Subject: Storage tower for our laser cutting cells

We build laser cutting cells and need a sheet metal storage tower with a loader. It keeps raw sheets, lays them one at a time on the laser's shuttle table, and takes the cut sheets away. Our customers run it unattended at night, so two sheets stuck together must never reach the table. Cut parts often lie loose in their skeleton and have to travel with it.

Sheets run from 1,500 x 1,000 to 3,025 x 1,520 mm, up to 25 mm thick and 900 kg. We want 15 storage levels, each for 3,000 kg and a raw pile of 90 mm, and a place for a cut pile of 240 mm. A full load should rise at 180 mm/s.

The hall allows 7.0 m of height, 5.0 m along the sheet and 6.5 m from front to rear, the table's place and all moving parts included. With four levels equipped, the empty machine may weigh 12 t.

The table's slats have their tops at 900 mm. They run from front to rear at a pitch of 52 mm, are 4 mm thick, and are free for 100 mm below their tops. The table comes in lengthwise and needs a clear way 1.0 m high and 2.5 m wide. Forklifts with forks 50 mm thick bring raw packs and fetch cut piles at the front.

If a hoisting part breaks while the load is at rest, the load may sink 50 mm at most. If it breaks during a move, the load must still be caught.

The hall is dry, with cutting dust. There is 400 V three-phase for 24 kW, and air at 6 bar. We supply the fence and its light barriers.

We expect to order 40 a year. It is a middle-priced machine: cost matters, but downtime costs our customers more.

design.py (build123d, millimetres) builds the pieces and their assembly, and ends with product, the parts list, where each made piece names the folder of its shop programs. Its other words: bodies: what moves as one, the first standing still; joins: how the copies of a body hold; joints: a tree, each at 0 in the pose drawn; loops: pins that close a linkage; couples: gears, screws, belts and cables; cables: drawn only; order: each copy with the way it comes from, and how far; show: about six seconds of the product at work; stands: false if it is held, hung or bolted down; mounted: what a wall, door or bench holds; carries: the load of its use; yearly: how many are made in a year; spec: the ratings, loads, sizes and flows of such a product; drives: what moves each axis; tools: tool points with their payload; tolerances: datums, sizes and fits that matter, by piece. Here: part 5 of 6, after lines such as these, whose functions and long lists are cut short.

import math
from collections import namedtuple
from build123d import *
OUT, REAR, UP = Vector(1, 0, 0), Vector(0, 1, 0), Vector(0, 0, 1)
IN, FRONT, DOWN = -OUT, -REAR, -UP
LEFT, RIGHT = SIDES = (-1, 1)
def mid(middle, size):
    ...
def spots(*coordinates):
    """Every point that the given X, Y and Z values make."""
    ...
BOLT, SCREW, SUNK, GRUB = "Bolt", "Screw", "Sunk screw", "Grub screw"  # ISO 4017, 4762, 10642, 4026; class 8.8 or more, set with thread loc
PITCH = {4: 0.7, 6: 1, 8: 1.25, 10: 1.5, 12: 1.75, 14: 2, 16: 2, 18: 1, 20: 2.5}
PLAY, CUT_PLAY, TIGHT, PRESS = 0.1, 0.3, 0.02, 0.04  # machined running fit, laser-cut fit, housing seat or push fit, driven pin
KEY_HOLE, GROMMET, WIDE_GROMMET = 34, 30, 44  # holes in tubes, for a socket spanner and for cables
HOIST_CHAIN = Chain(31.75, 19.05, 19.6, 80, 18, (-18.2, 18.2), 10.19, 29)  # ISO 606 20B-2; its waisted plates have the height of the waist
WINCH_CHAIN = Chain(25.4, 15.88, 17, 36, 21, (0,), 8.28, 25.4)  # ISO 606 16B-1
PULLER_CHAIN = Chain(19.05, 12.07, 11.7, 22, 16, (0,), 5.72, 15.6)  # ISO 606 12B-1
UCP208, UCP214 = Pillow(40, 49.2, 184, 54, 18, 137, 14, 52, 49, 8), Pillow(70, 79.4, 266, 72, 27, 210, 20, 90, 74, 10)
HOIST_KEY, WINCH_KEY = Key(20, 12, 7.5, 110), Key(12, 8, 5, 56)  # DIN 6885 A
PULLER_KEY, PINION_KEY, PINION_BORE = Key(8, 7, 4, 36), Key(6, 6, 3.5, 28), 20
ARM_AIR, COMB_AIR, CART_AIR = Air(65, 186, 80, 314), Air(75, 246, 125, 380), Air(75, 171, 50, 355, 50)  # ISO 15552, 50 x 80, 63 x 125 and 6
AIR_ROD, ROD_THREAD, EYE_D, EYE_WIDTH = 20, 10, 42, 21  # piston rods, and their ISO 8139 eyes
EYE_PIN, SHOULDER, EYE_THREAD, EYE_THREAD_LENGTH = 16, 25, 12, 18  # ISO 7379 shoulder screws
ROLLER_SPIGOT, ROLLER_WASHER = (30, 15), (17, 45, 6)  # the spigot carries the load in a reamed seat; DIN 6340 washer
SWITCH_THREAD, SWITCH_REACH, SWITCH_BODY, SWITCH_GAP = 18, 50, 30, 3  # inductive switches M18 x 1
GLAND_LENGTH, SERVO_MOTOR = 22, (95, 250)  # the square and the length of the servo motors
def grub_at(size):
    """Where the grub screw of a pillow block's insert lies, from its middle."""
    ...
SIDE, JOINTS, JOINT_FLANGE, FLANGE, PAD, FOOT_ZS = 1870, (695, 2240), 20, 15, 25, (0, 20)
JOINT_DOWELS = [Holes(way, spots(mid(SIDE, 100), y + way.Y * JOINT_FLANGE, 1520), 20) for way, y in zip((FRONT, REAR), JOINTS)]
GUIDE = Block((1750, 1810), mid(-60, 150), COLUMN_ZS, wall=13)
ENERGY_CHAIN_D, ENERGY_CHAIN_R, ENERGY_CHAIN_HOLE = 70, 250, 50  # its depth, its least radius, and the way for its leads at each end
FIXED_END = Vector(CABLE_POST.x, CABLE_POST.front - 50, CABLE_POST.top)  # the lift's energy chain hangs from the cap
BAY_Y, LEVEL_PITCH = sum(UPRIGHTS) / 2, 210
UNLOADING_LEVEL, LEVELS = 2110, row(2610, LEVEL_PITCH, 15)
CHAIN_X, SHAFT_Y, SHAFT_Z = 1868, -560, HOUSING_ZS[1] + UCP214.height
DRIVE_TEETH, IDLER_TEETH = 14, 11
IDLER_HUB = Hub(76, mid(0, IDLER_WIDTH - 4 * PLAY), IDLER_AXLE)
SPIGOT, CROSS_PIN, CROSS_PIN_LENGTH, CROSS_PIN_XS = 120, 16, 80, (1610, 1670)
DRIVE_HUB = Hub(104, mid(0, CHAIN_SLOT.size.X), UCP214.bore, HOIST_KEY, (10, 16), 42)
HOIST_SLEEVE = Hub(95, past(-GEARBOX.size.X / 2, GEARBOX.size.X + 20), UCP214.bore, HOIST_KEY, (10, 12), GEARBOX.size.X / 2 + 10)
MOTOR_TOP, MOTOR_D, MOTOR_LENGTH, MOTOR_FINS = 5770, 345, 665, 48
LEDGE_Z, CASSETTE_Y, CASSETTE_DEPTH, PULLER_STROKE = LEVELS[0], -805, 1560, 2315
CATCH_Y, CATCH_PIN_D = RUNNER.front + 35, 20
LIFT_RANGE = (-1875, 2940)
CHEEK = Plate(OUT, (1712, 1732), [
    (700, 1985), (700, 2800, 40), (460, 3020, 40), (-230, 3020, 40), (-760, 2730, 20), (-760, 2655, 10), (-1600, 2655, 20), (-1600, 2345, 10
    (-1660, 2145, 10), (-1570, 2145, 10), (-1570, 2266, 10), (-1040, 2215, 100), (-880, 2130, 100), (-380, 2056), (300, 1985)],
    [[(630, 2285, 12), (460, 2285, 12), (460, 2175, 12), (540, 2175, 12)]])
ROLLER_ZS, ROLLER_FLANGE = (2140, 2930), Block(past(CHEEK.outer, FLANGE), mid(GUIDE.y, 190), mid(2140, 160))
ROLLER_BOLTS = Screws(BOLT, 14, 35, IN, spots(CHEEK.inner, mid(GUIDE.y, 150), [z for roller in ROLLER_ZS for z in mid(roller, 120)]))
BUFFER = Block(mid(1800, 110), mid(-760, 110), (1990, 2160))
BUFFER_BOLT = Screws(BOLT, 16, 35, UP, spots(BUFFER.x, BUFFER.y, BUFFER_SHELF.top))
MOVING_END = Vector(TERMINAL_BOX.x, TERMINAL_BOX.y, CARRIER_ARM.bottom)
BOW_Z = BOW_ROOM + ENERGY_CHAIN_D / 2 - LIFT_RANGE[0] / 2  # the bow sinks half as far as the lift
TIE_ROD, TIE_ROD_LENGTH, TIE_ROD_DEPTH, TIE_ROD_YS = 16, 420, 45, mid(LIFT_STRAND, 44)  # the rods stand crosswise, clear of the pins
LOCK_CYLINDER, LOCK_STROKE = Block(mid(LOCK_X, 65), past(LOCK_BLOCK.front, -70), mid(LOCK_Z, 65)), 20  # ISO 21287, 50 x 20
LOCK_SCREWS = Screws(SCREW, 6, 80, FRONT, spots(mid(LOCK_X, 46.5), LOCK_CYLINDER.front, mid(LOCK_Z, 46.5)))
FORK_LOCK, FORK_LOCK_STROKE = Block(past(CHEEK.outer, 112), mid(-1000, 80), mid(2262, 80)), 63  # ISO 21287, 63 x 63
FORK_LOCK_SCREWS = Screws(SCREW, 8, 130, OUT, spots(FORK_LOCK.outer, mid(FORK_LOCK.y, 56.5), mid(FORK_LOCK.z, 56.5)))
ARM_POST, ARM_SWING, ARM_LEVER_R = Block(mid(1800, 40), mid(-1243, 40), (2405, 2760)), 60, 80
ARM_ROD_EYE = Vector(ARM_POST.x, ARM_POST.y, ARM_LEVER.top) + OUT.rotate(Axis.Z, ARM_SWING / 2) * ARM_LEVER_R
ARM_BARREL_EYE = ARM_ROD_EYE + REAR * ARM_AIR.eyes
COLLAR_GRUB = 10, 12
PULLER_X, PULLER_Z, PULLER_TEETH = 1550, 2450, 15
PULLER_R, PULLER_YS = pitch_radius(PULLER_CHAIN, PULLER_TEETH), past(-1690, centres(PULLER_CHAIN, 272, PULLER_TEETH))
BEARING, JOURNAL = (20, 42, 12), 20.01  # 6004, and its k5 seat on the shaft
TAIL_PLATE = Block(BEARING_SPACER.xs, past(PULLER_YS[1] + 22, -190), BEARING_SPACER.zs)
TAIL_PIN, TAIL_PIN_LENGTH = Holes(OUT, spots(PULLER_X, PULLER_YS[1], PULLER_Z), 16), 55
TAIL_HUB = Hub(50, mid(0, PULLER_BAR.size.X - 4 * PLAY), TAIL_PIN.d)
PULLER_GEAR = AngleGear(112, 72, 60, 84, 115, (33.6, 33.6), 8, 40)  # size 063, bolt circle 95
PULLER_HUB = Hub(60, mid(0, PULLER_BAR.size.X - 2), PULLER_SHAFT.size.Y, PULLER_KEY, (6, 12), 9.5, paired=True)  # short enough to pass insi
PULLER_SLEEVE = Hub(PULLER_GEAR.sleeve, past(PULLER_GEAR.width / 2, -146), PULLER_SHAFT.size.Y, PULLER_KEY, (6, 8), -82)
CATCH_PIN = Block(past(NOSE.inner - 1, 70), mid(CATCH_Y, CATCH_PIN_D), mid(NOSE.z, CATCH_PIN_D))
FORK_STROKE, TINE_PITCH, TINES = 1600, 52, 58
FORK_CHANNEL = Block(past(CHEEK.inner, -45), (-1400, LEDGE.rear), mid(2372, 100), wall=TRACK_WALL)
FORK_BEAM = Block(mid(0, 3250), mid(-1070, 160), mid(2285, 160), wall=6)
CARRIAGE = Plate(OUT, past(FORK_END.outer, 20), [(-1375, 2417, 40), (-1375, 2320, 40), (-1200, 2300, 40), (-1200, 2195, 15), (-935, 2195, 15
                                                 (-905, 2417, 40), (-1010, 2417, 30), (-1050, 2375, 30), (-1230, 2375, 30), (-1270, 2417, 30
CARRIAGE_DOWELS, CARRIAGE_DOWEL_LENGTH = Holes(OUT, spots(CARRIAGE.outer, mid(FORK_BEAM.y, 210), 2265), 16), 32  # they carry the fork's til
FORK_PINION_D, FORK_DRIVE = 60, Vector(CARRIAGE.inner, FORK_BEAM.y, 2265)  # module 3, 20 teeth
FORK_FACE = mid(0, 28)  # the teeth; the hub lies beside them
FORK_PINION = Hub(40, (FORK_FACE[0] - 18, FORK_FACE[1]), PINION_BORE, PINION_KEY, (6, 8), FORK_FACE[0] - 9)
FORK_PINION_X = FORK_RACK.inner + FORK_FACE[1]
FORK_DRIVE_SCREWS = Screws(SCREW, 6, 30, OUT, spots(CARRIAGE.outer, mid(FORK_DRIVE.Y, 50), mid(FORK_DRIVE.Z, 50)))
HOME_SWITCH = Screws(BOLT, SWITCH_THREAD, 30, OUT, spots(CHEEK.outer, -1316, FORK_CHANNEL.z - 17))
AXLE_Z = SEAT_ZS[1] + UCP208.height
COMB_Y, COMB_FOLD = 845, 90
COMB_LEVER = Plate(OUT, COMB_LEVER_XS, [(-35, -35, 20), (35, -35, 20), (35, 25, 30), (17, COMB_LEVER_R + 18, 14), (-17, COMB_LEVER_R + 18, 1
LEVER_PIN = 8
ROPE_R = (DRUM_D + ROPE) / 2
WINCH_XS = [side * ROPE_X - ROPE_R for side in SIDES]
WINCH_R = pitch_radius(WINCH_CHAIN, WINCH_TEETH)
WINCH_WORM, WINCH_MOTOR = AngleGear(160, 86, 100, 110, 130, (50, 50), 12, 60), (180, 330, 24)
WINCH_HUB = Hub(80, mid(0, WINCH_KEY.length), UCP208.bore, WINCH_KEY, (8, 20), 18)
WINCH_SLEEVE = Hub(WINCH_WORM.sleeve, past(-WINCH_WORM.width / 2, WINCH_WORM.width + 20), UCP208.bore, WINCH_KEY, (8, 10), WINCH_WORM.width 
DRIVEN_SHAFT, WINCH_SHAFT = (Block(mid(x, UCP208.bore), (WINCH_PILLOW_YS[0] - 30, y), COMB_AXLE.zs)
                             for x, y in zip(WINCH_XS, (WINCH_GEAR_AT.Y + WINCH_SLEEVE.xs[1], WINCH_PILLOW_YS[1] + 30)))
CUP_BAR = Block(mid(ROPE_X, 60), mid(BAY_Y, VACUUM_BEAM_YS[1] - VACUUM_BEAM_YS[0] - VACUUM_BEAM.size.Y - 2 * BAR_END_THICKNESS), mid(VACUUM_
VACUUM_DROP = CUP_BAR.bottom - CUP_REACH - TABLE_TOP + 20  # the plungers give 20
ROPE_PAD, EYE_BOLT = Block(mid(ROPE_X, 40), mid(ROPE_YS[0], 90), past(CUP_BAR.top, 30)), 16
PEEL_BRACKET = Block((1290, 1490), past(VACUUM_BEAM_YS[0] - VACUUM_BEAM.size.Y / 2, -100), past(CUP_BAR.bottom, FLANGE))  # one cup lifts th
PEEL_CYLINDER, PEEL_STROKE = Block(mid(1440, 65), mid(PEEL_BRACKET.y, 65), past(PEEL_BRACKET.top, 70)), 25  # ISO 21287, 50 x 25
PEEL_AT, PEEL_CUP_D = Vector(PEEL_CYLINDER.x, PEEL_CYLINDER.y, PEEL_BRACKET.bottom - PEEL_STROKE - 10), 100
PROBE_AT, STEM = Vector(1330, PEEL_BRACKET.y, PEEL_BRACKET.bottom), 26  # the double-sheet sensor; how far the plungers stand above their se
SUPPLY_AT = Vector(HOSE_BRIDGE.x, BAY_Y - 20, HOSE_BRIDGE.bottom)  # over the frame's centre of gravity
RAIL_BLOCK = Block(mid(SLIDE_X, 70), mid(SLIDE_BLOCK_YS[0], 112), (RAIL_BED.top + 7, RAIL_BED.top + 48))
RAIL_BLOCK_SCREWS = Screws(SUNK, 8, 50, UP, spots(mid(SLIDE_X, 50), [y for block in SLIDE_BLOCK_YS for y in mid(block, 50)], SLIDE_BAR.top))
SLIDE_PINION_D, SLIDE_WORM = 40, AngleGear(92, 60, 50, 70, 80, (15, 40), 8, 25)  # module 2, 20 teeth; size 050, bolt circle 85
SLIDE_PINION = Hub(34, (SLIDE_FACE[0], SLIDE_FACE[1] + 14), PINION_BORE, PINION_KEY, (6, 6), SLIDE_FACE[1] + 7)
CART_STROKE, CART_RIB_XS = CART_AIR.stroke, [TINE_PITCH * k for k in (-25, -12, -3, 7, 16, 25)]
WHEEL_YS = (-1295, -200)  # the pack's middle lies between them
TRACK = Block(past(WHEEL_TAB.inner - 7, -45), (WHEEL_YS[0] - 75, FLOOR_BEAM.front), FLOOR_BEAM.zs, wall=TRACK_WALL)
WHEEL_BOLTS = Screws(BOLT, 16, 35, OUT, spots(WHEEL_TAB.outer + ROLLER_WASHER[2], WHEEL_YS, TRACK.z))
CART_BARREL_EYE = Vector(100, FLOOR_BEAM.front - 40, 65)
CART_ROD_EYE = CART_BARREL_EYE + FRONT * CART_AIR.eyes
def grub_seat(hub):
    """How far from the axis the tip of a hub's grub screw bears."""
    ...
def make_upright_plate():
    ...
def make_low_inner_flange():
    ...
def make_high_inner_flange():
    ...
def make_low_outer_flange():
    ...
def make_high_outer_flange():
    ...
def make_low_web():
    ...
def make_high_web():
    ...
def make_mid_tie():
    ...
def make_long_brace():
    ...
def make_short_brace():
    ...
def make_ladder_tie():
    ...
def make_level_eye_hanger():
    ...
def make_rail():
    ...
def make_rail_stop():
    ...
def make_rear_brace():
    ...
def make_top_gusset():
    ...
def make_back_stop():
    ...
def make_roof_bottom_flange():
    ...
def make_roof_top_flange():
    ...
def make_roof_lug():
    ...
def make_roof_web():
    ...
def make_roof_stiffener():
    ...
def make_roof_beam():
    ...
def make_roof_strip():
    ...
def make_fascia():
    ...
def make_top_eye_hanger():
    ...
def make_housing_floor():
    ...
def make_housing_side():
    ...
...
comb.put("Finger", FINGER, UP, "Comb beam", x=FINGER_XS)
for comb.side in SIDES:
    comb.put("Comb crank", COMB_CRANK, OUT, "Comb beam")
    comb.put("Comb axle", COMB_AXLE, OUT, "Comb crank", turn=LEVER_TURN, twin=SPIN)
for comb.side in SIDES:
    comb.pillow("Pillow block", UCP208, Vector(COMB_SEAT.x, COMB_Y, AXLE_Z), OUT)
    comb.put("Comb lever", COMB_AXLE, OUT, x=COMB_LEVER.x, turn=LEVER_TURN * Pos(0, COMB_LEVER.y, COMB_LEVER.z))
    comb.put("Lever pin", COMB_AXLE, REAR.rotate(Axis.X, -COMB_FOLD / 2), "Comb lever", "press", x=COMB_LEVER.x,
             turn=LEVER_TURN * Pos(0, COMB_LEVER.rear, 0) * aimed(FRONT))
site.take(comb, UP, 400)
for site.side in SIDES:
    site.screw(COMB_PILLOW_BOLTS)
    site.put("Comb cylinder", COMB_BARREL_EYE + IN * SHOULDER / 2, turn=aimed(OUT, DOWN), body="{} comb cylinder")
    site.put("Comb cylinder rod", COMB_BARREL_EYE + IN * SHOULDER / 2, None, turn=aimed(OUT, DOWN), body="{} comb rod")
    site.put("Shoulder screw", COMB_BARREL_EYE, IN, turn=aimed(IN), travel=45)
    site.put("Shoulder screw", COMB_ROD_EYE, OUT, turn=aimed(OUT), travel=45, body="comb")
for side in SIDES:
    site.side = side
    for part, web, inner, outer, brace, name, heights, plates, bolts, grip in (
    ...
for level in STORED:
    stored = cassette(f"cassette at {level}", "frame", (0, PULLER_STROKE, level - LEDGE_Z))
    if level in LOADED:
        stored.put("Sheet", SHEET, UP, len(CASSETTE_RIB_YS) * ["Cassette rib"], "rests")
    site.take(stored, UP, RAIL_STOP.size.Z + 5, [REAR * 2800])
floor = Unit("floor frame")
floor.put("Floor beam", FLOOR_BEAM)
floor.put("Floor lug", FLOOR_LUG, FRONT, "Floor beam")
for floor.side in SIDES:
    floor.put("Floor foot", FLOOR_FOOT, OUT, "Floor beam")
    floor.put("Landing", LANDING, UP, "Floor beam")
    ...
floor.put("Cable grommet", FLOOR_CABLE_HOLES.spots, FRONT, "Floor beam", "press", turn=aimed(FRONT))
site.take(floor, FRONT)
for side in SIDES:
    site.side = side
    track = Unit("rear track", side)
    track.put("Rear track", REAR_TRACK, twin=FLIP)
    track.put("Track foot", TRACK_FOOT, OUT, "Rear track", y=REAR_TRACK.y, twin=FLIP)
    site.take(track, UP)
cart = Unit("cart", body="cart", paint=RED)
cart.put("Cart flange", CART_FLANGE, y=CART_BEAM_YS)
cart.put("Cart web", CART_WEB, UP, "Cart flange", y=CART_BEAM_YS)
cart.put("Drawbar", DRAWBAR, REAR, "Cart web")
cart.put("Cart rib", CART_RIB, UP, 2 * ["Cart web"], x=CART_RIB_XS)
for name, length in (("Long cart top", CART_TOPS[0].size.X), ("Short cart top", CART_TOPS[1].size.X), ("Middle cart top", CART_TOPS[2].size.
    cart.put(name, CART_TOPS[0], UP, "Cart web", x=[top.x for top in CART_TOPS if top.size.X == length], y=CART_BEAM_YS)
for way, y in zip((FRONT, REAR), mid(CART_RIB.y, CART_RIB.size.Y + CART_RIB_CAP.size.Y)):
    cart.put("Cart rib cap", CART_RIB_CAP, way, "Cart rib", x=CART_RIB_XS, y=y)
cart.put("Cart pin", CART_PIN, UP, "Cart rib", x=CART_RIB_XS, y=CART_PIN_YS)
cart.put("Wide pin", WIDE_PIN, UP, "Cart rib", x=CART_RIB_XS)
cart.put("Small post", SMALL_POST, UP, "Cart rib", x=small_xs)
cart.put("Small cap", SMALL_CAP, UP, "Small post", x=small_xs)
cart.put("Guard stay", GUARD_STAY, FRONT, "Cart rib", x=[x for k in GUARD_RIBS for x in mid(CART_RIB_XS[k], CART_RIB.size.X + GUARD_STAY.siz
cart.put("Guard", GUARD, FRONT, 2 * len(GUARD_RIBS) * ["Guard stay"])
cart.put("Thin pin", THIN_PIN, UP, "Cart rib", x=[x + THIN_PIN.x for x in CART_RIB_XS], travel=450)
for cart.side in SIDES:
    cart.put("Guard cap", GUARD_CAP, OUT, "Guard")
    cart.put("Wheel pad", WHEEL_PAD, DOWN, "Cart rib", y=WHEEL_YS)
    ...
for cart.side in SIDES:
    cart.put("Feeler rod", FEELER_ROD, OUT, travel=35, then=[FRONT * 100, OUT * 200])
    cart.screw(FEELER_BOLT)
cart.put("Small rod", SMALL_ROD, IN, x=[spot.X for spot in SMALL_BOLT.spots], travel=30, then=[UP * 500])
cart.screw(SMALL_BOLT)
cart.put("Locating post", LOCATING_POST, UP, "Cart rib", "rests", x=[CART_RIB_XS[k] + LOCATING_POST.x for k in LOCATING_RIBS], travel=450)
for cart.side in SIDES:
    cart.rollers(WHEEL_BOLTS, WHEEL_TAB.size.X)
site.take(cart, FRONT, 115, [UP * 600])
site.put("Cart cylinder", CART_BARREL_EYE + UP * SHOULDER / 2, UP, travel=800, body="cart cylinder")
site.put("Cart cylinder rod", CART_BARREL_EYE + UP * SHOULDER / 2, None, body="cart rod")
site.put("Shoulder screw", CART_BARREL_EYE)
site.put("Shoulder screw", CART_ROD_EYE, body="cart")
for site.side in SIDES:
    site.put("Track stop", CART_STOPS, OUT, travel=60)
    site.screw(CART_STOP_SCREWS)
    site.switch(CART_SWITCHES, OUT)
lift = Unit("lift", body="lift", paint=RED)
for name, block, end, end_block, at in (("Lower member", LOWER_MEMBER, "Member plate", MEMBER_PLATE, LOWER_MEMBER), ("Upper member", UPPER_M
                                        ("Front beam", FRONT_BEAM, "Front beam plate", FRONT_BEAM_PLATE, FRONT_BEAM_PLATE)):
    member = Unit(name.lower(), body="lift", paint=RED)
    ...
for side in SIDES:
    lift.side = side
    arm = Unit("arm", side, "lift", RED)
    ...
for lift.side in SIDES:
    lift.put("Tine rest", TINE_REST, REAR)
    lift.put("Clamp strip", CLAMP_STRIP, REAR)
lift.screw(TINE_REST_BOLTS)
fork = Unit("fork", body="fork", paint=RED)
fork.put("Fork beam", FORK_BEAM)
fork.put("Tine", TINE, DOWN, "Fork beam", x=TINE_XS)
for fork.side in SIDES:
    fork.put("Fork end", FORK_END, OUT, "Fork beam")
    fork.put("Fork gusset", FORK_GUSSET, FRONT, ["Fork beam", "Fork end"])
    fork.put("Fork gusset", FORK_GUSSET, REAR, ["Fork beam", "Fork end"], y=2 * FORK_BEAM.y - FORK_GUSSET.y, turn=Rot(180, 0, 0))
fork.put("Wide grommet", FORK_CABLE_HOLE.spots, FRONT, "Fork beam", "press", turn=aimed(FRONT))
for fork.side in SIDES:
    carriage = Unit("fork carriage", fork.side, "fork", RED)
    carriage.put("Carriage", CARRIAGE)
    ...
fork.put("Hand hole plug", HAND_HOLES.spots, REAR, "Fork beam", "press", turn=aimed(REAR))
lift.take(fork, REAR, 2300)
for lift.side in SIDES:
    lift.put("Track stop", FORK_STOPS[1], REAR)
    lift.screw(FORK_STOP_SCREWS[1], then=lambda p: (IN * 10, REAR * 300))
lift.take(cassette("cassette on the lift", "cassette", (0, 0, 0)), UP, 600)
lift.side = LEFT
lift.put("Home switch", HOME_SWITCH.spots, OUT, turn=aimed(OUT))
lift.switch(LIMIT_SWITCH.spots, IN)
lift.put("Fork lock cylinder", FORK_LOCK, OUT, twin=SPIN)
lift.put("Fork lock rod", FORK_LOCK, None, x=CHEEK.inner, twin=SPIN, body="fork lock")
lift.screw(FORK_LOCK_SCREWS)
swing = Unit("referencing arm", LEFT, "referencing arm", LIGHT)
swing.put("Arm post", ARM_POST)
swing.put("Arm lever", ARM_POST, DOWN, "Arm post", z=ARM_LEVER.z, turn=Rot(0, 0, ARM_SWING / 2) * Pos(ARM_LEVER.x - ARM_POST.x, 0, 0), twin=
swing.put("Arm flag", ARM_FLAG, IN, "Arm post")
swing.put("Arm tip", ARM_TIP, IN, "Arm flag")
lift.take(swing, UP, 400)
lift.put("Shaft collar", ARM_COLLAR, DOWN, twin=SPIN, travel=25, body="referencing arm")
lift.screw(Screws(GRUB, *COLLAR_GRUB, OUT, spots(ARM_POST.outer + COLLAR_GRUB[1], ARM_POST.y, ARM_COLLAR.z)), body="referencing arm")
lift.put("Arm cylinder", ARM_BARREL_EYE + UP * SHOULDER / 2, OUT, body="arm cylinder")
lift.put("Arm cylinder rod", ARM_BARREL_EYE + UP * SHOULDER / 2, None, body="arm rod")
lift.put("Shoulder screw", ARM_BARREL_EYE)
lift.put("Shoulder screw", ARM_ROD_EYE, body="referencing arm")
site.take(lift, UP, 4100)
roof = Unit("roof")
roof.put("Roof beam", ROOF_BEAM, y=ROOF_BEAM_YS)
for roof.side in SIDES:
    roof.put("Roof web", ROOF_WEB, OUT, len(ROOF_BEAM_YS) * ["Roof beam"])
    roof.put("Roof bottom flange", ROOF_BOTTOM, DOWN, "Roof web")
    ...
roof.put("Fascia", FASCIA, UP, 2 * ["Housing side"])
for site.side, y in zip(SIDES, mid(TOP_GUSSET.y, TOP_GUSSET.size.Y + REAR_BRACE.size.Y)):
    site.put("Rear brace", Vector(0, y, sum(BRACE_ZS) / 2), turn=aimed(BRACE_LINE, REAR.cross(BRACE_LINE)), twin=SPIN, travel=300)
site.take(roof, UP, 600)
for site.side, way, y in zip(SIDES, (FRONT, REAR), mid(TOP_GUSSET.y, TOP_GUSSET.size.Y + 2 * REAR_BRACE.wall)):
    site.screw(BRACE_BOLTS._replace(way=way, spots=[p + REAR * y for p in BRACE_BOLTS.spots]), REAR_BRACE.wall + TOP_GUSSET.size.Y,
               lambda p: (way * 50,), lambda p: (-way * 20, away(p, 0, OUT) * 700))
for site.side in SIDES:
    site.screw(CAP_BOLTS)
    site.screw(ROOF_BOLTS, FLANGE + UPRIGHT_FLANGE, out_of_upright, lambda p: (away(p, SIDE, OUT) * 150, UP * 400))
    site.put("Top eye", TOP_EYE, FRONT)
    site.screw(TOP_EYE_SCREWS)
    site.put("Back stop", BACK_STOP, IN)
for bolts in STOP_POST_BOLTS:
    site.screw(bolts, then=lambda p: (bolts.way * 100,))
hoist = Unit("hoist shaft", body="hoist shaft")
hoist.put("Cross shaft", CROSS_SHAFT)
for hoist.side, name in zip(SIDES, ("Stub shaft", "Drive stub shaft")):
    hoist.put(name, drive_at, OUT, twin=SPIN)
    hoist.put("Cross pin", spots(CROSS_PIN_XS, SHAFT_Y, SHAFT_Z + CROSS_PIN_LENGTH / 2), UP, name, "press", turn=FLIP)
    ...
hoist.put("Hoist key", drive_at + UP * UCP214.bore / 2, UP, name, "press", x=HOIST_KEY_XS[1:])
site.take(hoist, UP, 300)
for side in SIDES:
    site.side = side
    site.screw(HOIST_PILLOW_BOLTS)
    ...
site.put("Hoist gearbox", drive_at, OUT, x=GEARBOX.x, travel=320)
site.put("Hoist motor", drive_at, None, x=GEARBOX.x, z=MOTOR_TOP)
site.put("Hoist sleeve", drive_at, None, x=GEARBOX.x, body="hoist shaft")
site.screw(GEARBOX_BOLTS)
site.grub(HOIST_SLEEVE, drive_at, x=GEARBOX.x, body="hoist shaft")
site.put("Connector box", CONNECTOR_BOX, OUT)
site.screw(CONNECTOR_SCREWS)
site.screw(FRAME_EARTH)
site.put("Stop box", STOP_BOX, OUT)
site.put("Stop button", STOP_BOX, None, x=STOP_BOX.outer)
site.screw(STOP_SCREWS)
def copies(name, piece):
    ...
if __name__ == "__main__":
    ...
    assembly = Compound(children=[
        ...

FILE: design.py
        *copies("Winch gearbox", gear_case(WINCH_WORM)),  # Winch gearbox
        *copies("Winch motor", finned_motor(*WINCH_MOTOR)),  # Winch motor
        *copies("Winch sleeve", keyed_hub(WINCH_SLEEVE)),  # Winch sleeve
        *copies("Winch chain", two_wheel_chain(WINCH_CHAIN, WINCH_R, WINCH_XS[1] - WINCH_XS[0])),  # Winch chain
        *copies("Comb beam", make_comb_beam()),  # Comb beam
        *copies("Finger", make_finger()),  # Finger
        *copies("Comb crank", make_comb_crank()),  # Comb crank
        *copies("Comb axle", make_comb_axle()),  # Comb axle
        *copies("Comb lever", make_comb_lever()),  # Comb lever
        *copies("Lever pin", grooved_pin(LEVER_PIN, COMB_LEVER.size.Y, COMB_LEVER.size.Y)),  # Lever pin
        *copies("Comb cylinder", air_barrel(COMB_AIR)),  # Comb cylinder
        *copies("Comb cylinder rod", air_rod(COMB_AIR)),  # Comb cylinder rod
        *copies("Shoulder screw", make_shoulder_screw()),  # Shoulder screw
        *copies("Low web", make_low_web()),  # Low web
        *copies("Short brace", make_short_brace()),  # Short brace
        *copies("Low inner flange", make_low_inner_flange()),  # Low inner flange
        *copies("Low outer flange", make_low_outer_flange()),  # Low outer flange
        *copies("Upright plate", make_upright_plate()),  # Upright plate
        *copies("Splice plate", make_upright_plate()),  # Splice plate
        *copies("Ladder tie", make_ladder_tie()),  # Ladder tie
        *copies("Level eye hanger", make_level_eye_hanger()),  # Level eye hanger
        *copies("High web", make_high_web()),  # High web
        *copies("Long brace", make_long_brace()),  # Long brace
        *copies("Mid tie", make_mid_tie()),  # Mid tie
        *copies("High inner flange", make_high_inner_flange()),  # High inner flange
        *copies("High outer flange", make_high_outer_flange()),  # High outer flange
        *copies("Level eye", make_level_eye()),  # Level eye
        *copies("Rail", make_rail()),  # Rail
        *copies("Rail stop", make_rail_stop()),  # Rail stop
        *copies("Cassette rib", make_cassette_rib()),  # Cassette rib
        *copies("Cassette side", make_cassette_side()),  # Cassette side
        *copies("Runner", make_runner()),  # Runner
        *copies("Hook", make_hook()),  # Hook
        *copies("Cassette cap", make_cassette_cap()),  # Cassette cap
        *copies("Slide strip", make_slide_strip()),  # Slide strip
        *copies("Sheet", make_sheet()),  # Sheet
        *copies("Floor beam", make_floor_beam()),  # Floor beam
        *copies("Floor lug", make_floor_lug()),  # Floor lug
        *copies("Floor foot", make_floor_foot()),  # Floor foot
        *copies("Landing", make_landing()),  # Landing
        *copies("Floor pin", make_floor_pin()),  # Floor pin
        *copies("Track", make_track()),  # Track
        *copies("Track foot", make_track_foot()),  # Track foot
        *copies("Rear track", make_rear_track()),  # Rear track
        *copies("Switch foot", make_switch_foot()),  # Switch foot
        *copies("Switch bracket", make_switch_bracket()),  # Switch bracket

        *copies("Cable grommet", cable_grommet(GROMMET)),  # Cable grommet
        *copies("Track stop", make_track_stop()),  # Track stop
        *copies("Cart flange", make_cart_flange()),  # Cart flange
        *copies("Cart web", make_cart_web()),  # Cart web
        *copies("Drawbar", make_drawbar()),  # Drawbar
        *copies("Cart rib", make_cart_rib()),  # Cart rib
        *copies("Long cart top", make_long_cart_top()),  # Long cart top
        *copies("Short cart top", make_short_cart_top()),  # Short cart top
        *copies("Middle cart top", make_middle_cart_top()),  # Middle cart top
        *copies("Cart rib cap", make_cart_rib_cap()),  # Cart rib cap
        *copies("Cart pin", make_cart_pin()),  # Cart pin
        *copies("Wide pin", make_wide_pin()),  # Wide pin
        *copies("Thin pin", make_thin_pin()),  # Thin pin
        *copies("Small post", make_small_post()),  # Small post
        *copies("Small cap", make_small_cap()),  # Small cap
        *copies("Guard stay", make_guard_stay()),  # Guard stay
        *copies("Guard", make_guard()),  # Guard
        *copies("Guard cap", make_guard_cap()),  # Guard cap
        *copies("Wheel pad", make_wheel_pad()),  # Wheel pad
        *copies("Wheel tab", make_wheel_tab()),  # Wheel tab
        *copies("Cart end", make_cart_end()),  # Cart end
        *copies("Outrigger", make_outrigger()),  # Outrigger
        *copies("Outrigger top", make_outrigger_top()),  # Outrigger top
        *copies("Outrigger cap", make_outrigger_cap()),  # Outrigger cap
        *copies("Feeler post", make_feeler_post()),  # Feeler post
        *copies("Feeler cap", make_feeler_cap()),  # Feeler cap
        *copies("Feeler foot", make_feeler_foot()),  # Feeler foot
        *copies("Feeler rod", make_feeler_rod()),  # Feeler rod
        *copies("Small rod", make_small_rod()),  # Small rod
        *copies("Locating post", make_locating_post()),  # Locating post
        *copies("Track roller", make_track_roller()),  # Track roller
        *copies("Roller washer", ring(*ROLLER_WASHER)),  # Roller washer
        *copies("Cart cylinder", air_barrel(CART_AIR)),  # Cart cylinder
        *copies("Cart cylinder rod", air_rod(CART_AIR)),  # Cart cylinder rod
        *copies("Inductive switch", make_inductive_switch()),  # Inductive switch
        *copies("Switch plug", make_switch_plug()),  # Switch plug
        *copies("Lower member", make_lower_member()),  # Lower member
        *copies("Member plate", make_member_plate()),  # Member plate
        *copies("Comb pad", make_comb_pad()),  # Comb pad
        *copies("Upper member", make_upper_member()),  # Upper member
        *copies("Front beam", make_front_beam()),  # Front beam
        *copies("Front beam plate", make_front_beam_plate()),  # Front beam plate
        *copies("Wide grommet", cable_grommet(WIDE_GROMMET)),  # Wide grommet
        *copies("Cheek", make_cheek()),  # Cheek
        *copies("Fork channel", make_fork_channel()),  # Fork channel
        *copies("Ledge", make_ledge()),  # Ledge
        *copies("Wear strip", make_wear_strip()),  # Wear strip
        *copies("Runner guide", make_runner_guide()),  # Runner guide
        *copies("Cassette stop", make_cassette_stop()),  # Cassette stop
        *copies("Gear block", make_gear_block()),  # Gear block
        *copies("Gear ring", make_gear_ring()),  # Gear ring
        *copies("Standoff", make_standoff()),  # Standoff
        *copies("Puller bar", make_puller_bar()),  # Puller bar
        *copies("Long flap", make_long_flap()),  # Long flap
        *copies("Short flap", make_short_flap()),  # Short flap
        *copies("Chain block", make_chain_block()),  # Chain block
        *copies("Lock block", make_lock_block()),  # Lock block
        *copies("Buffer shelf", make_buffer_shelf()),  # Buffer shelf
        *copies("Buffer gusset", make_buffer_gusset()),  # Buffer gusset
        *copies("Cable support", make_cable_support()),  # Cable support
        *copies("Cable tray", make_cable_tray()),  # Cable tray
        *copies("Arm lug", make_arm_lug()),  # Arm lug
        *copies("Arm bush", make_arm_bush()),  # Arm bush
        *copies("Arm bracket", make_arm_bracket()),  # Arm bracket
        *copies("Guide roller", make_guide_roller()),  # Guide roller
        *copies("Fork rack", make_fork_rack()),  # Fork rack
        *copies("Side guide", make_side_guide()),  # Side guide
        *copies("Buffer", make_buffer()),  # Buffer
        *copies("Cover", make_cover()),  # Cover
        *copies("Lock cylinder", compact_cylinder(LOCK_CYLINDER, LOCK_SCREWS)),  # Lock cylinder
        *copies("Lock rod", make_lock_rod()),  # Lock rod
        *copies("Lock pin", make_lock_pin()),  # Lock pin
        *copies("Hanger", make_hanger()),  # Hanger
        *copies("Chain spacer", make_chain_spacer()),  # Chain spacer
        *copies("Tie rod", make_tie_rod()),  # Tie rod
        *copies("Diamond plate", make_diamond_plate()),  # Diamond plate
        *copies("Puller gearbox", make_puller_gearbox()),  # Puller gearbox
        *copies("Puller servo", servo_motor(*SERVO_MOTOR)),  # Puller servo
        *copies("Puller sleeve", keyed_hub(PULLER_SLEEVE)),  # Puller sleeve
        *copies("Puller shaft", make_puller_shaft()),  # Puller shaft
        *copies("Puller key", parallel_key(PULLER_KEY)),  # Puller key
        *copies("Puller sprocket", sprocket(PULLER_CHAIN, PULLER_TEETH, PULLER_HUB)),  # Puller sprocket
        *copies("Bearing plate", make_bearing_plate()),  # Bearing plate
        *copies("Bearing outer ring", ring(27 + PLAY, *BEARING[1:])),  # Bearing outer ring
        *copies("Bearing inner ring", ring(BEARING[0], 27, BEARING[2])),  # Bearing inner ring
        *copies("Bearing spacer", make_bearing_spacer()),  # Bearing spacer
        *copies("Tail plate", make_tail_plate()),  # Tail plate
        *copies("Tail sprocket", sprocket(PULLER_CHAIN, PULLER_TEETH, TAIL_HUB)),  # Tail sprocket
        *copies("Tail pin", grooved_pin(TAIL_PIN.d, TAIL_PIN_LENGTH, TAIL_PLATE.size.X + 2)),  # Tail pin
        *copies("Chain guide", make_chain_guide()),  # Chain guide
        *copies("Puller chain", two_wheel_chain(PULLER_CHAIN, PULLER_R, PULLER_YS[1] - PULLER_YS[0])),  # Puller chain
        *copies("Shoe", make_shoe()),  # Shoe
        *copies("Shoe lip", make_shoe_lip()),  # Shoe lip
        *copies("Nose", make_nose()),  # Nose
        *copies("Catch pin", grooved_pin(CATCH_PIN_D, CATCH_PIN.size.X, CATCH_PIN.size.X / 2)),  # Catch pin
        *copies("Catch link", make_catch_link()),  # Catch link
        *copies("Catch link pin", chain_pin(PULLER_CHAIN)),  # Catch link pin
        *copies("Carrier arm", make_carrier_arm()),  # Carrier arm
        *copies("Terminal box", make_terminal_box()),  # Terminal box
        *copies("Tine rest", make_tine_rest()),  # Tine rest
        *copies("Clamp strip", make_clamp_strip()),  # Clamp strip
        *copies("Fork beam", make_fork_beam()),  # Fork beam
        *copies("Tine", make_tine()),  # Tine
        *copies("Fork end", make_fork_end()),  # Fork end
        *copies("Fork gusset", make_fork_gusset()),  # Fork gusset
        *copies("Carriage", make_carriage()),  # Carriage
        *copies("Carriage dowel", dowel(CARRIAGE_DOWELS.d, CARRIAGE_DOWEL_LENGTH)),  # Carriage dowel
        *copies("Hand hole plug", make_hand_hole_plug()),  # Hand hole plug
        *copies("Fork gearmotor", make_fork_gearmotor()),  # Fork gearmotor
        *copies("Fork output", output_shaft(25, -45, [FORK_PINION_X + x - FORK_DRIVE.X for x in FORK_PINION.xs])),  # Fork output
        *copies("Fork pinion", pinion(FORK_PINION_D, FORK_FACE, FORK_PINION)),  # Fork pinion
        *copies("Home switch", make_home_switch()),  # Home switch
        *copies("Fork lock cylinder", compact_cylinder(FORK_LOCK, FORK_LOCK_SCREWS)),  # Fork lock cylinder
        *copies("Fork lock rod", make_fork_lock_rod()),  # Fork lock rod
        *copies("Arm post", make_arm_post()),  # Arm post
        *copies("Arm lever", make_arm_lever()),  # Arm lever
        *copies("Arm flag", make_arm_flag()),  # Arm flag
        *copies("Arm tip", make_arm_tip()),  # Arm tip
        *copies("Shaft collar", make_shaft_collar()),  # Shaft collar
        *copies("Arm cylinder", air_barrel(ARM_AIR)),  # Arm cylinder
        *copies("Arm cylinder rod", air_rod(ARM_AIR)),  # Arm cylinder rod
        *copies("Roof beam", make_roof_beam()),  # Roof beam
        *copies("Roof web", make_roof_web()),  # Roof web
        *copies("Roof bottom flange", make_roof_bottom_flange()),  # Roof bottom flange
        *copies("Roof top flange", make_roof_top_flange()),  # Roof top flange
        *copies("Roof stiffener", make_roof_stiffener()),  # Roof stiffener
        *copies("Roof strip", make_roof_strip()),  # Roof strip
        *copies("Roof lug", make_roof_lug()),  # Roof lug
        *copies("Top gusset", make_top_gusset()),  # Top gusset
        *copies("Top eye hanger", make_top_eye_hanger()),  # Top eye hanger
        *copies("Housing floor", make_housing_floor()),  # Housing floor
        *copies("Housing back", make_housing_back()),  # Housing back
        *copies("Housing front", make_housing_front()),  # Housing front
        *copies("Housing side", make_housing_side()),  # Housing side
        *copies("Housing rib", make_housing_rib()),  # Housing rib
        *copies("Idler hanger", make_idler_hanger()),  # Idler hanger
        *copies("Fascia", make_fascia()),  # Fascia
        *copies("Rear brace", make_rear_brace()),  # Rear brace
        *copies("Top eye", make_top_eye()),  # Top eye
        *copies("Back stop", make_back_stop()),  # Back stop
        *copies("Cross shaft", make_cross_shaft()),  # Cross shaft
        *copies("Stub shaft", make_stub_shaft()),  # Stub shaft
        *copies("Cross pin", grooved_pin(CROSS_PIN, CROSS_PIN_LENGTH, CROSS_PIN_LENGTH)),  # Cross pin
        *copies("Hoist pillow block", pillow_block(UCP214)),  # Hoist pillow block
        *copies("Hoist pillow block insert", pillow_insert(UCP214)),  # Hoist pillow block insert
        *copies("Hoist key", parallel_key(HOIST_KEY)),  # Hoist key
        *copies("Drive sprocket", sprocket(HOIST_CHAIN, DRIVE_TEETH, DRIVE_HUB)),  # Drive sprocket
        *copies("Drive stub shaft", make_drive_stub_shaft()),  # Drive stub shaft
        *copies("Short axle", make_short_axle()),  # Short axle
        *copies("Idler sprocket", sprocket(HOIST_CHAIN, IDLER_TEETH, IDLER_HUB)),  # Idler sprocket
        *copies("Long axle", make_long_axle()),  # Long axle
        *copies("Idler spacer", make_idler_spacer()),  # Idler spacer
        *copies("Hoist chain", make_hoist_chain()),  # Hoist chain
        *copies("Anchor link", make_anchor_link()),  # Anchor link
        *copies("Anchor pin", chain_pin(HOIST_CHAIN)),  # Anchor pin
        *copies("Hoist gearbox", make_hoist_gearbox()),  # Hoist gearbox
        *copies("Hoist motor", finned_motor(MOTOR_D, MOTOR_LENGTH, MOTOR_FINS)),  # Hoist motor
        *copies("Hoist sleeve", keyed_hub(HOIST_SLEEVE)),  # Hoist sleeve
        *copies("Connector box", make_connector_box()),  # Connector box
        *copies("Stop box", make_stop_box()),  # Stop box
        *copies("Stop button", make_stop_button()),  # Stop button
        *copies("Bolt M6x25", make_bolt(6, 25)),  # Bolt M6x25
        *copies("Bolt M8x25", make_bolt(8, 25)),  # Bolt M8x25
        *copies("Bolt M8x30", make_bolt(8, 30)),  # Bolt M8x30
        *copies("Bolt M8x60", make_bolt(8, 60)),  # Bolt M8x60
        *copies("Bolt M10x16", make_bolt(10, 16)),  # Bolt M10x16
        *copies("Bolt M10x25", make_bolt(10, 25)),  # Bolt M10x25
        *copies("Bolt M10x40", make_bolt(10, 40)),  # Bolt M10x40
        *copies("Bolt M12x20", make_bolt(12, 20)),  # Bolt M12x20
        *copies("Bolt M12x25", make_bolt(12, 25)),  # Bolt M12x25
        *copies("Bolt M12x30", make_bolt(12, 30)),  # Bolt M12x30
        *copies("Bolt M12x35", make_bolt(12, 35)),  # Bolt M12x35
        *copies("Bolt M12x40", make_bolt(12, 40)),  # Bolt M12x40
        *copies("Bolt M12x60", make_bolt(12, 60)),  # Bolt M12x60
        *copies("Bolt M12x70", make_bolt(12, 70)),  # Bolt M12x70
        *copies("Bolt M14x35", make_bolt(14, 35)),  # Bolt M14x35
        *copies("Bolt M16x35", make_bolt(16, 35)),  # Bolt M16x35
        *copies("Bolt M16x40", make_bolt(16, 40)),  # Bolt M16x40
        *copies("Bolt M16x45", make_bolt(16, 45)),  # Bolt M16x45
        *copies("Bolt M16x50", make_bolt(16, 50)),  # Bolt M16x50
        *copies("Bolt M20x50", make_bolt(20, 50)),  # Bolt M20x50
        *copies("Bolt M20x65", make_bolt(20, 65)),  # Bolt M20x65
        *copies("Bolt M20x180", make_bolt(20, 180)),  # Bolt M20x180
        *copies("Grub screw M6x6", make_grub_screw(6, 6)),  # Grub screw M6x6
        *copies("Grub screw M6x8", make_grub_screw(6, 8)),  # Grub screw M6x8
        *copies("Grub screw M6x12", make_grub_screw(6, 12)),  # Grub screw M6x12
        *copies("Grub screw M8x6", make_grub_screw(8, 6)),  # Grub screw M8x6
        *copies("Grub screw M8x10", make_grub_screw(8, 10)),  # Grub screw M8x10
        *copies("Grub screw M8x20", make_grub_screw(8, 20)),  # Grub screw M8x20
        *copies("Grub screw M10x10", make_grub_screw(10, 10)),  # Grub screw M10x10
        *copies("Grub screw M10x12", make_grub_screw(10, 12)),  # Grub screw M10x12
        *copies("Grub screw M10x16", make_grub_screw(10, 16)),  # Grub screw M10x16
        *copies("Nut M12", make_nut(12)),  # Nut M12
        *copies("Nut M16", make_nut(16)),  # Nut M16
        *copies("Nut M20", make_nut(20)),  # Nut M20
        *copies("Screw M4x35", make_screw(4, 35)),  # Screw M4x35
        *copies("Screw M4x60", make_screw(4, 60)),  # Screw M4x60
        *copies("Screw M6x12", make_screw(6, 12)),  # Screw M6x12
        *copies("Screw M6x25", make_screw(6, 25)),  # Screw M6x25
        *copies("Screw M6x30", make_screw(6, 30)),  # Screw M6x30
        *copies("Screw M6x55", make_screw(6, 55)),  # Screw M6x55
        *copies("Screw M6x80", make_screw(6, 80)),  # Screw M6x80
        *copies("Screw M8x30", make_screw(8, 30)),  # Screw M8x30
        *copies("Screw M8x35", make_screw(8, 35)),  # Screw M8x35
        *copies("Screw M8x60", make_screw(8, 60)),  # Screw M8x60
        *copies("Screw M8x130", make_screw(8, 130)),  # Screw M8x130
        *copies("Sunk screw M6x16", make_sunk_screw(6, 16)),  # Sunk screw M6x16
        *copies("Sunk screw M6x25", make_sunk_screw(6, 25)),  # Sunk screw M6x25
        *copies("Sunk screw M8x20", make_sunk_screw(8, 20)),  # Sunk screw M8x20
        *copies("Sunk screw M8x50", make_sunk_screw(8, 50)),  # Sunk screw M8x50
        *copies("Sunk screw M12x30", make_sunk_screw(12, 30)),  # Sunk screw M12x30
    ])

STEEL = "mild steel S235"
ZINC, BRIGHT, BLACKENED, GREEN = "zinc steel", "bright steel", "blackened steel", "#1f7a45 plastic"


def made(material, finish, *names, **more):
    return {name: {"folder": name.lower().replace(" ", "_"), "material": material, "finish": finish, **more} for name in names}


def bought(title, *parts):
    """The parts of one unit: name, material, finish, grams, and its threads if it has any."""
    return {name: {"bought": title, "material": material, "finish": finish, "grams": grams, **({"threads": threads[0]} if threads else {})}
            for name, material, finish, grams, *threads in parts}


def threads(d, starts, run, male=False):
    return [{"male": male, "d": d, "pitch": PITCH[d], "from": list(start), "to": list(start + run)} for start in starts]


def case_threads(size):
    return [thread for side in SIDES for thread in threads(
        size.thread, spots(side * size.width / 2, mid(0, 2 * size.bolts[0]), mid(0, 2 * size.bolts[1])), IN * side * 2.2 * size.thread)]


def grub_thread(size):
    return threads(size.grub, [grub_at(size)], DOWN * (size.ring - size.bore) / 2)


def hub_thread(hub):
    return threads(hub.grub[0], spots(hub.grub_x, 0, -hub.d / 2), UP * (hub.d / 2 - grub_seat(hub)))


def joint(name, kind, on, at, axis, limits=None, moves=None, **more):
    return {"name": name, "type": kind, "on": on, "moves": moves or name, "at": list(at), "axis": list(axis), **({"range": list(limits)} if limits else {}), **more}


def drive(name, fixed, moving, rated, peak, speed, brake=True, numbers=(1,)):
    return [{"joint": name, "by": [f"{fixed}-{k}", f"{moving}-{k}"], "rated": rated, "peak": peak, "speed": speed, "brake": brake} for k in numbers]


def lead(d, body, *corners, end=None, side=RIGHT, finish="black rubber"):
    """A cable along straight runs, with bends of three and a half diameters. Its last point may lie on another body."""
    corners = [mirrored(Vector(corner), side) for corner in corners]
    ways = [(b - a).normalized() for a, b in zip(corners, corners[1:])]
    through = [(body, corners[0], ways[0])]
    for corner, before, after in zip(corners[1:], ways, ways[1:]):
        reach = 3.5 * d * math.tan(math.radians(before.get_angle(after)) / 2)
        through += [(body, corner - before * reach, before), (body, corner + after * reach, after)]
    through.append((end or body, corners[-1], ways[-1]))
    return {"d": d, "finish": finish, "through": [[on, list(at), list(way)] for on, at, way in through]}


def hanging_chain():
    """The lift's energy chain: two runs that lean alike towards a bow of its least radius."""
    span, runs = FIXED_END.Y - MOVING_END.Y, [end.Z - BOW_Z - ENERGY_CHAIN_R for end in (FIXED_END, MOVING_END)]
    slope = (span - 2 * ENERGY_CHAIN_R) / sum(runs)
    centre = FIXED_END + Vector(0, -ENERGY_CHAIN_R - slope * runs[0], -runs[0])
    down, up = ((way + FRONT * slope).normalized() for way in (DOWN, UP))
    bow = [("frame", centre + OUT.cross(way) * ENERGY_CHAIN_R, way) for way in (down, FRONT)]
    through = [("frame", FIXED_END, down), *bow, ("lift", MOVING_END - up * ENERGY_CHAIN_R, up), ("lift", MOVING_END, up)]
    return {"d": ENERGY_CHAIN_D, "finish": "black rubber", "through": [[on, list(at), list(way)] for on, at, way in through]}


def there_and_back(corners):
    """A way that goes on to the left side as it came on the right."""
    return corners + [mirrored(Vector(corner)) for corner in corners[::-1]]


ORIGIN, BOTH = spots(0, 0, 0), (1, 2)
STANDARDS = {BOLT: "ISO4017", SCREW: "ISO4762", SUNK: "ISO10642", GRUB: "ISO4026", "Nut": "ISO4032"}

PIECES = {
    **{name: made(STEEL, paint, name)[name] for name, paint in PAINT.items()},
    **{name: {"bought": f"{STANDARDS[kind]} {name.split()[-1]}", "finish": ZINC} for name in PLACES for kind in STANDARDS if name.startswith(kind + " M")},
    **made(STEEL, LIGHT, "Ladder tie", "Level eye hanger"),
    **made(STEEL, LIGHT, "Splice plate", folder="upright_plate"),
    **made(STEEL, DARK, "Tine", "Wear strip"),
    **made(STEEL, ZINC, "Idler spacer", "Bolt sleeve", "Track stop", "Slide stop", "Feeler rod", "Small rod", "Locating post", "Drum", "Slide dog", "Dog plate"),
    **made(STEEL, BRIGHT, "Rail bed", "Shim"),
    "Sheet": {"bought": "steel sheet 3000 x 1500 x 5", "material": STEEL, "finish": ZINC, "prop": True},
    **made("structural steel S355", GREY, "Hanger", "Chain spacer"),
    **made("structural steel S355", RED, "Cheek", "Chain block", "Fork channel", "Lock block", "Catch link"),
    **made("structural steel S355", DARK, "Guide channel", "Lock post", "Lock rack", "Joint plate", "Sensor post", "Track", "Rear track"),
    **made("structural steel S355", LIGHT, "Cross shaft", "Rail"),
    **made("alloy steel 42CrMo4", BRIGHT, "Stub shaft", "Drive stub shaft", "Lock pin", "Anchor link", "Puller shaft", "Driven shaft", "Winch shaft"),
    **made("hardened shaft steel", BRIGHT, "Long axle", "Short axle"),
    **made("HDPE", GREEN, "Chain guide", "Side guide", "Slide strip"),
    **made("acetal (POM)", "white plastic", "Tine rest"),
    **{name: {"bought": f"grooved pin ISO {standard}, {d:g} x {length:g}", "material": "alloy steel", "finish": BRIGHT} for name, standard, d, length in (
        ("Cross pin", 8740, CROSS_PIN, CROSS_PIN_LENGTH), ("Lever pin", 8740, LEVER_PIN, COMB_LEVER.size.Y),
        ("Tail pin", 8745, TAIL_PIN.d, TAIL_PIN_LENGTH), ("Catch pin", 8745, CATCH_PIN_D, CATCH_PIN.size.X))},
    **{name: {"bought": "BEARING 6004"} for name in ("Bearing outer ring", "Bearing inner ring")},
    "Joint dowel": {"bought": f"ISO2338 {JOINT_DOWELS[0].d}x{2 * JOINT_FLANGE}", "finish": BRIGHT},
    "Carriage dowel": {"bought": f"ISO2338 {CARRIAGE_DOWELS.d}x{CARRIAGE_DOWEL_LENGTH}", "finish": BRIGHT},
    "Tie rod": {"bought": f"ROD M{TIE_ROD}x{TIE_ROD_LENGTH}", "finish": ZINC},  # class 8.8
    **bought("hardened washer DIN 6340, 17 x 45 x 6", ("Roller washer", "alloy steel", BLACKENED, 64)),
    **bought("flanged composite bush 40 x 44 x 26, flange 53", ("Arm bush", "steel", BRIGHT, 62)),
    **bought("parallel key DIN6885 A 20 x 12 x 110", ("Hoist key", "steel C45", BRIGHT, 200)),
    **bought("parallel key DIN6885 A 12 x 8 x 56", ("Winch key", "steel C45", BRIGHT, 40)),
    **bought("parallel key DIN6885 A 8 x 7 x 36", ("Puller key", "steel C45", BRIGHT, 15)),
    **bought("shoulder screw 16 x 25, M12, ISO 7379, 12.9", ("Shoulder screw", "alloy steel 12.9", BLACKENED, 90, threads(EYE_THREAD, ORIGIN, DOWN * EYE_THREAD_LENGTH, True))),
    **bought("eye bolt DIN580 M16, 700 kg", ("Eye bolt", "forged steel C15E", ZINC, 273, threads(EYE_BOLT, ORIGIN, DOWN * 27, True))),
    **bought("shaft collar DIN 705, bore 40", ("Shaft collar", "steel", ZINC, 260, threads(COLLAR_GRUB[0], spots(ARM_POST.size.X / 2, 0, 0), OUT * COLLAR_GRUB[1]))),
    **bought("pillow block UCP208, shaft 40", ("Pillow block", "cast iron", DARK, 1720), ("Pillow block insert", "bearing steel 100Cr6", BRIGHT, 280, grub_thread(UCP208))),
    **bought("pillow block UCP214, shaft 70", ("Hoist pillow block", "cast iron", DARK, 5500), ("Hoist pillow block insert", "bearing steel 100Cr6", BRIGHT, 1200, grub_thread(UCP214))),
    **bought("combined radial and axial roller bearing 123 on flange plate, adjustable, sealed",
             ("Guide roller", "bearing steel 100Cr6", BRIGHT, 6900, threads(ROLLER_BOLTS.d, [p - ROLLER_FLANGE.at + OUT * CHEEK.size.X for p in ROLLER_BOLTS.spots
                                                                                             if p.Z < ROLLER_FLANGE.top], OUT * FLANGE))),
    **bought("combined radial and axial roller bearing 77.5 with tapped spigot, adjustable, sealed",
             ("Track roller", "bearing steel 100Cr6", BRIGHT, 1100, threads(WHEEL_BOLTS.d, [IN * ROLLER_SPIGOT[1]], OUT * 30))),
    **bought("profile rail guide size 35 with ball blocks", ("Profile rail", "bearing steel 100Cr6", BRIGHT, 16800),
             ("Rail block", "bearing steel 100Cr6", BRIGHT, 1150, threads(RAIL_BLOCK_SCREWS.d, spots(mid(0, 50), mid(0, 50), RAIL_BLOCK.size.Z / 2), DOWN * 12))),
    # The ends of the hoist and puller chains are pinned to their solid links; each is drawn as a closed loop
    **bought("roller chain 20B-2, zinc plated, 170 kN", ("Hoist chain", "steel", ZINC, 85000)),
    **bought("hardened chain pin for 20B-2, 10.19 x 80", ("Anchor pin", "alloy steel", BRIGHT, 51)),
    **bought("duplex sprocket 20B-2, 14 teeth, hardened, bore 70 keyed", ("Drive sprocket", "steel C45", BLACKENED, 5800, hub_thread(DRIVE_HUB))),
    **bought("duplex idler sprocket 20B-2, 11 teeth, with ball bearings", ("Idler sprocket", "steel C45", BLACKENED, 4200)),
    **bought("roller chain 16B-1, 162 links", ("Winch chain", "steel", BLACKENED, 11100)),
    **bought("sprocket 16B-1, 15 teeth, bore 40 keyed", ("Winch sprocket", "steel C45", BLACKENED, 2200, hub_thread(WINCH_HUB))),
    **bought("roller chain 12B-1, 269 links", ("Puller chain", "steel", BLACKENED, 6000)),
    **bought("hardened chain pin for 12B-1, 5.72 x 22", ("Catch link pin", "alloy steel", BRIGHT, 4.4)),
    **bought("sprocket 12B-1, 15 teeth, bore 25 keyed", ("Puller sprocket", "steel C45", BLACKENED, 750, hub_thread(PULLER_HUB))),
    **bought("idler sprocket 12B-1, 15 teeth, with two sealed ball bearings 6203 of bore 16, 9.5 kN static", ("Tail sprocket", "steel C45", BLACKENED, 750)),
    **bought("rack and pinion, module 3, 20 teeth, hardened", ("Fork rack", "steel C45", BLACKENED, 12000), ("Fork pinion", "steel 16MnCr5", BRIGHT, 550, hub_thread(FORK_PINION))),
    **bought("rack and pinion, module 2, 20 teeth, hardened", ("Slide rack", "steel C45", BLACKENED, 5000), ("Slide pinion", "steel 16MnCr5", BRIGHT, 150, hub_thread(SLIDE_PINION))),
    **bought("bevel-helical gear motor 400 V 15 kW, 60:1, 4800 N m, hollow shaft 70, with brake and encoders", ("Hoist gearbox", "cast iron", BLUE, 135000),
             ("Hoist sleeve", "steel C45", BRIGHT, 6500, hub_thread(HOIST_SLEEVE)), ("Hoist motor", "aluminium", "#d4d5d7 paint", 140000)),
    **bought("hypoid gear servo motor 400 V 1.5 kW, 60:1, hollow shaft 25, with brake and encoder", ("Puller gearbox", "aluminium", BLUE, 5600, case_threads(PULLER_GEAR)),
             ("Puller sleeve", "steel C45", BRIGHT, 850, hub_thread(PULLER_SLEEVE)), ("Puller servo", "aluminium", GREY, 7000)),
    **bought("worm gear motor 400 V 2.2 kW, 100:1, hollow shaft 40, with brake and encoder", ("Winch gearbox", "cast iron", DARK, 33000, case_threads(WINCH_WORM)),
             ("Winch sleeve", "steel C45", BRIGHT, 2150, hub_thread(WINCH_SLEEVE)), ("Winch motor", "aluminium", DARK, 24000)),
    **bought("worm gear servo motor 400 V 1 kW, 30:1, with brake and encoder", ("Slide gearbox", "aluminium", DARK, 3500, case_threads(SLIDE_WORM)),
             ("Slide output", "steel C45", BRIGHT, 600), ("Slide servo", "aluminium", DARK, 7000)),
    **bought("planetary gear servo motor 400 V 0.75 kW, 40:1, with brake and encoder",
             ("Fork gearmotor", "aluminium", GREY, 7500, threads(FORK_DRIVE_SCREWS.d, [p - FORK_DRIVE + IN * CARRIAGE.size.X for p in FORK_DRIVE_SCREWS.spots], IN * 14)),
             ("Fork output", "steel C45", BRIGHT, 400)),
    **bought("ISO 15552 air cylinder 63 x 125 with eyes and pilot check valves, for the comb", ("Comb cylinder", "aluminium", "aluminium", 2300), ("Comb cylinder rod", "steel", "chrome", 800)),
    **bought("ISO 15552 air cylinder 63 x 50 with eyes, for the cart", ("Cart cylinder", "aluminium", "aluminium", 1950), ("Cart cylinder rod", "steel", "chrome", 620)),
    **bought("ISO 15552 air cylinder 50 x 80 with eyes", ("Arm cylinder", "aluminium", "aluminium", 1500), ("Arm cylinder rod", "steel", "chrome", 650)),
    **bought("ISO 21287 compact air cylinder 50 x 20, single-acting, rod out without air, with quick exhaust", ("Lock cylinder", "aluminium", "aluminium", 520),
             ("Lock rod", "steel", "chrome", 170, threads(ROD_THREAD, ORIGIN, REAR * 15, True))),
    **bought("ISO 21287 compact air cylinder 50 x 15 with locking rod, single-acting, rod out without air", ("Dog cylinder", "aluminium", "aluminium", 520), ("Dog rod", "steel", "chrome", 190)),
    **bought("ISO 21287 compact air cylinder 50 x 25 with long rod", ("Peel cylinder", "aluminium", "aluminium", 520),
             ("Peel rod", "steel", "chrome", 220, threads(ROD_THREAD, ORIGIN, DOWN * 15, True))),
    **bought("ISO 21287 compact air cylinder 63 x 63 with locking rod", ("Fork lock cylinder", "aluminium", "aluminium", 1100), ("Fork lock rod", "steel", "chrome", 300)),
    **bought("lift buffer 110 x 185, M16", ("Buffer", "steel", GREY, 4500, threads(BUFFER_BOLT.d, spots(0, 0, BUFFER.size.Z / 2), DOWN * 24))),
    **bought("push-in cable grommet for a 30 hole", ("Cable grommet", "rubber NBR", "black rubber", 8)),
    **bought("push-in cable grommet for a 44 hole", ("Wide grommet", "rubber NBR", "black rubber", 12)),
    **bought("push-in blind grommet for a 90 hole", ("Hand hole plug", "rubber NBR", "black rubber", 38)),
    **bought("nitrile suction cup 160 on spring plunger M16, with flow valve and two push-in ports",
             ("Suction cup", "aluminium", "black rubber", 900, threads(16, spots(0, 0, CUP_BAR.size.Z - 10), UP * (STEM + 10), True))),
    **bought("nitrile suction cup 100 on spring plunger, tapped M10", ("Peel cup", "aluminium", "black rubber", 350, threads(ROD_THREAD, ORIGIN, DOWN * 19))),
    **bought("double-sheet sensor 24 V on spring plunger M16",
             ("Sheet sensor", "stainless steel 304", "nickel", 900, threads(16, spots(0, 0, PEEL_BRACKET.size.Z - 10), UP * (STEM + 10), True))),
    **bought("multi-stage vacuum ejector 24 V with valves, check valve, vacuum switch and fieldbus inputs", ("Ejector", "aluminium", "black plastic", 1400)),
    **bought("fieldbus I/O module 24 V with valve terminal, IP67", ("Valve module", "aluminium", "aluminium", 1800)),
    **bought("connector box 400 V 63 A with heavy-duty sockets and glands, IP65", ("Connector box", "aluminium", DARK, 2600)),
    **bought("terminal box 400 V with glands, IP65", ("Terminal box", "aluminium", GREY, 700)),
    **bought("two-channel emergency stop button in a box, 24 V", ("Stop box", "ABS", "yellow plastic", 110), ("Stop button", "PA6", "red plastic", 28)),
    **bought("laser reflex sensor 24 V, range 10 m, for a protruding cassette", ("Top eye", "ABS", "red plastic", 120)),
    **bought("self-adhesive reflector 20 x 50", ("Reflector", "acrylic", "white plastic", 5)),
    **bought("through-beam light sensor 24 V, sender or receiver, for the pile on the unloading level", ("Level eye", "ABS", "black plastic", 120)),
    **bought("inductive switch M18 x 1, 24 V, with plug", ("Inductive switch", "brass", "nickel", 90, threads(SWITCH_THREAD, ORIGIN, DOWN * SWITCH_REACH, True)),
             ("Switch plug", "PA6", "#3aa6cf plastic", 15)),
    **bought("inductive switch M18 x 1, 24 V, flanged, flush, range 8 mm", ("Home switch", "aluminium", "aluminium", 150, threads(SWITCH_THREAD, ORIGIN, DOWN * HOME_SWITCH.length, True))),
}

WINCH_TURN = math.degrees(VACUUM_DROP / ROPE_R)
AXES = [
    joint("lift", "slide", "frame", (0, GUIDE.y, sum(ROLLER_ZS) / 2), UP, LIFT_RANGE),
    joint("hoist shaft", "hinge", "frame", (0, SHAFT_Y, SHAFT_Z), OUT),
    joint("puller", "slide", "lift", CATCH_PIN.at, REAR, (0, PULLER_STROKE), "right catch", after={"lift": LEVEL_PITCH}),
    joint("left catch", "slide", "lift", mirrored(CATCH_PIN.at), REAR),
    joint("cassette", "slide", "lift", (0, CATCH_Y, LEDGE_Z), REAR, (0, PULLER_STROKE), lifts_off=True, comes_out=True),
    joint("fork", "slide", "lift", (0, FORK_BEAM.y, FORK_CHANNEL.z), REAR, (0, FORK_STROKE)),
    joint("fork lock", "slide", "lift", mirrored(FORK_LOCK.at), OUT, (0, FORK_LOCK_STROKE)),
    joint("referencing arm", "hinge", "lift", mirrored(ARM_POST.at), UP, (0, ARM_SWING)),
    joint("arm cylinder", "hinge", "lift", mirrored(ARM_BARREL_EYE), UP),
    joint("arm rod", "slide", "arm cylinder", mirrored(ARM_BARREL_EYE + UP * SHOULDER / 2), FRONT),
    joint("comb", "hinge", "frame", (0, COMB_Y, AXLE_Z), OUT, (0, COMB_FOLD), after={"lift": UNLOADING_LEVEL - LEDGE_Z}),  # folded, it lets the unloading cassette out
    joint("driven shaft", "hinge", "frame", DRIVEN_SHAFT.at, REAR, (0, WINCH_TURN)),
    joint("winch shaft", "hinge", "frame", WINCH_SHAFT.at, REAR),
    joint("vacuum frame", "cord", "frame", SUPPLY_AT, DOWN),  # it hangs on four pairs of ropes round this point
    joint("peel cup", "slide", "vacuum frame", mirrored(PEEL_AT), UP, (0, PEEL_STROKE)),
    joint("cart", "slide", "frame", (0, WHEEL_YS[0], TRACK.z), REAR, (0, CART_STROKE)),
    joint("cart cylinder", "hinge", "frame", CART_BARREL_EYE, UP),
    joint("cart rod", "slide", "cart cylinder", CART_BARREL_EYE + UP * SHOULDER / 2, FRONT),
]
LOOPS = [{"between": ["arm rod", "referencing arm"], "at": list(mirrored(ARM_ROD_EYE)), "axis": list(UP)},
         {"between": ["cart rod", "cart"], "at": list(CART_ROD_EYE), "axis": list(UP)}]
COUPLES = [
    {"follows": "cassette", "drive": "puller", "ratio": 1, "between": [f"Hook-{len(PLACES['Hook'])}", "Catch pin-2"]},
    {"follows": "left catch", "drive": "cassette", "ratio": 1, "between": ["Catch pin-1", f"Hook-{len(PLACES['Hook']) - 1}"]},
    {"follows": "vacuum frame", "drive": "driven shaft", "ratio": math.radians(ROPE_R), "drum": "Drum-1"},
    {"follows": "winch shaft", "drive": "driven shaft", "between": ["Winch sprocket-2", "Winch sprocket-1"], "belt": "Winch chain-1"},
]
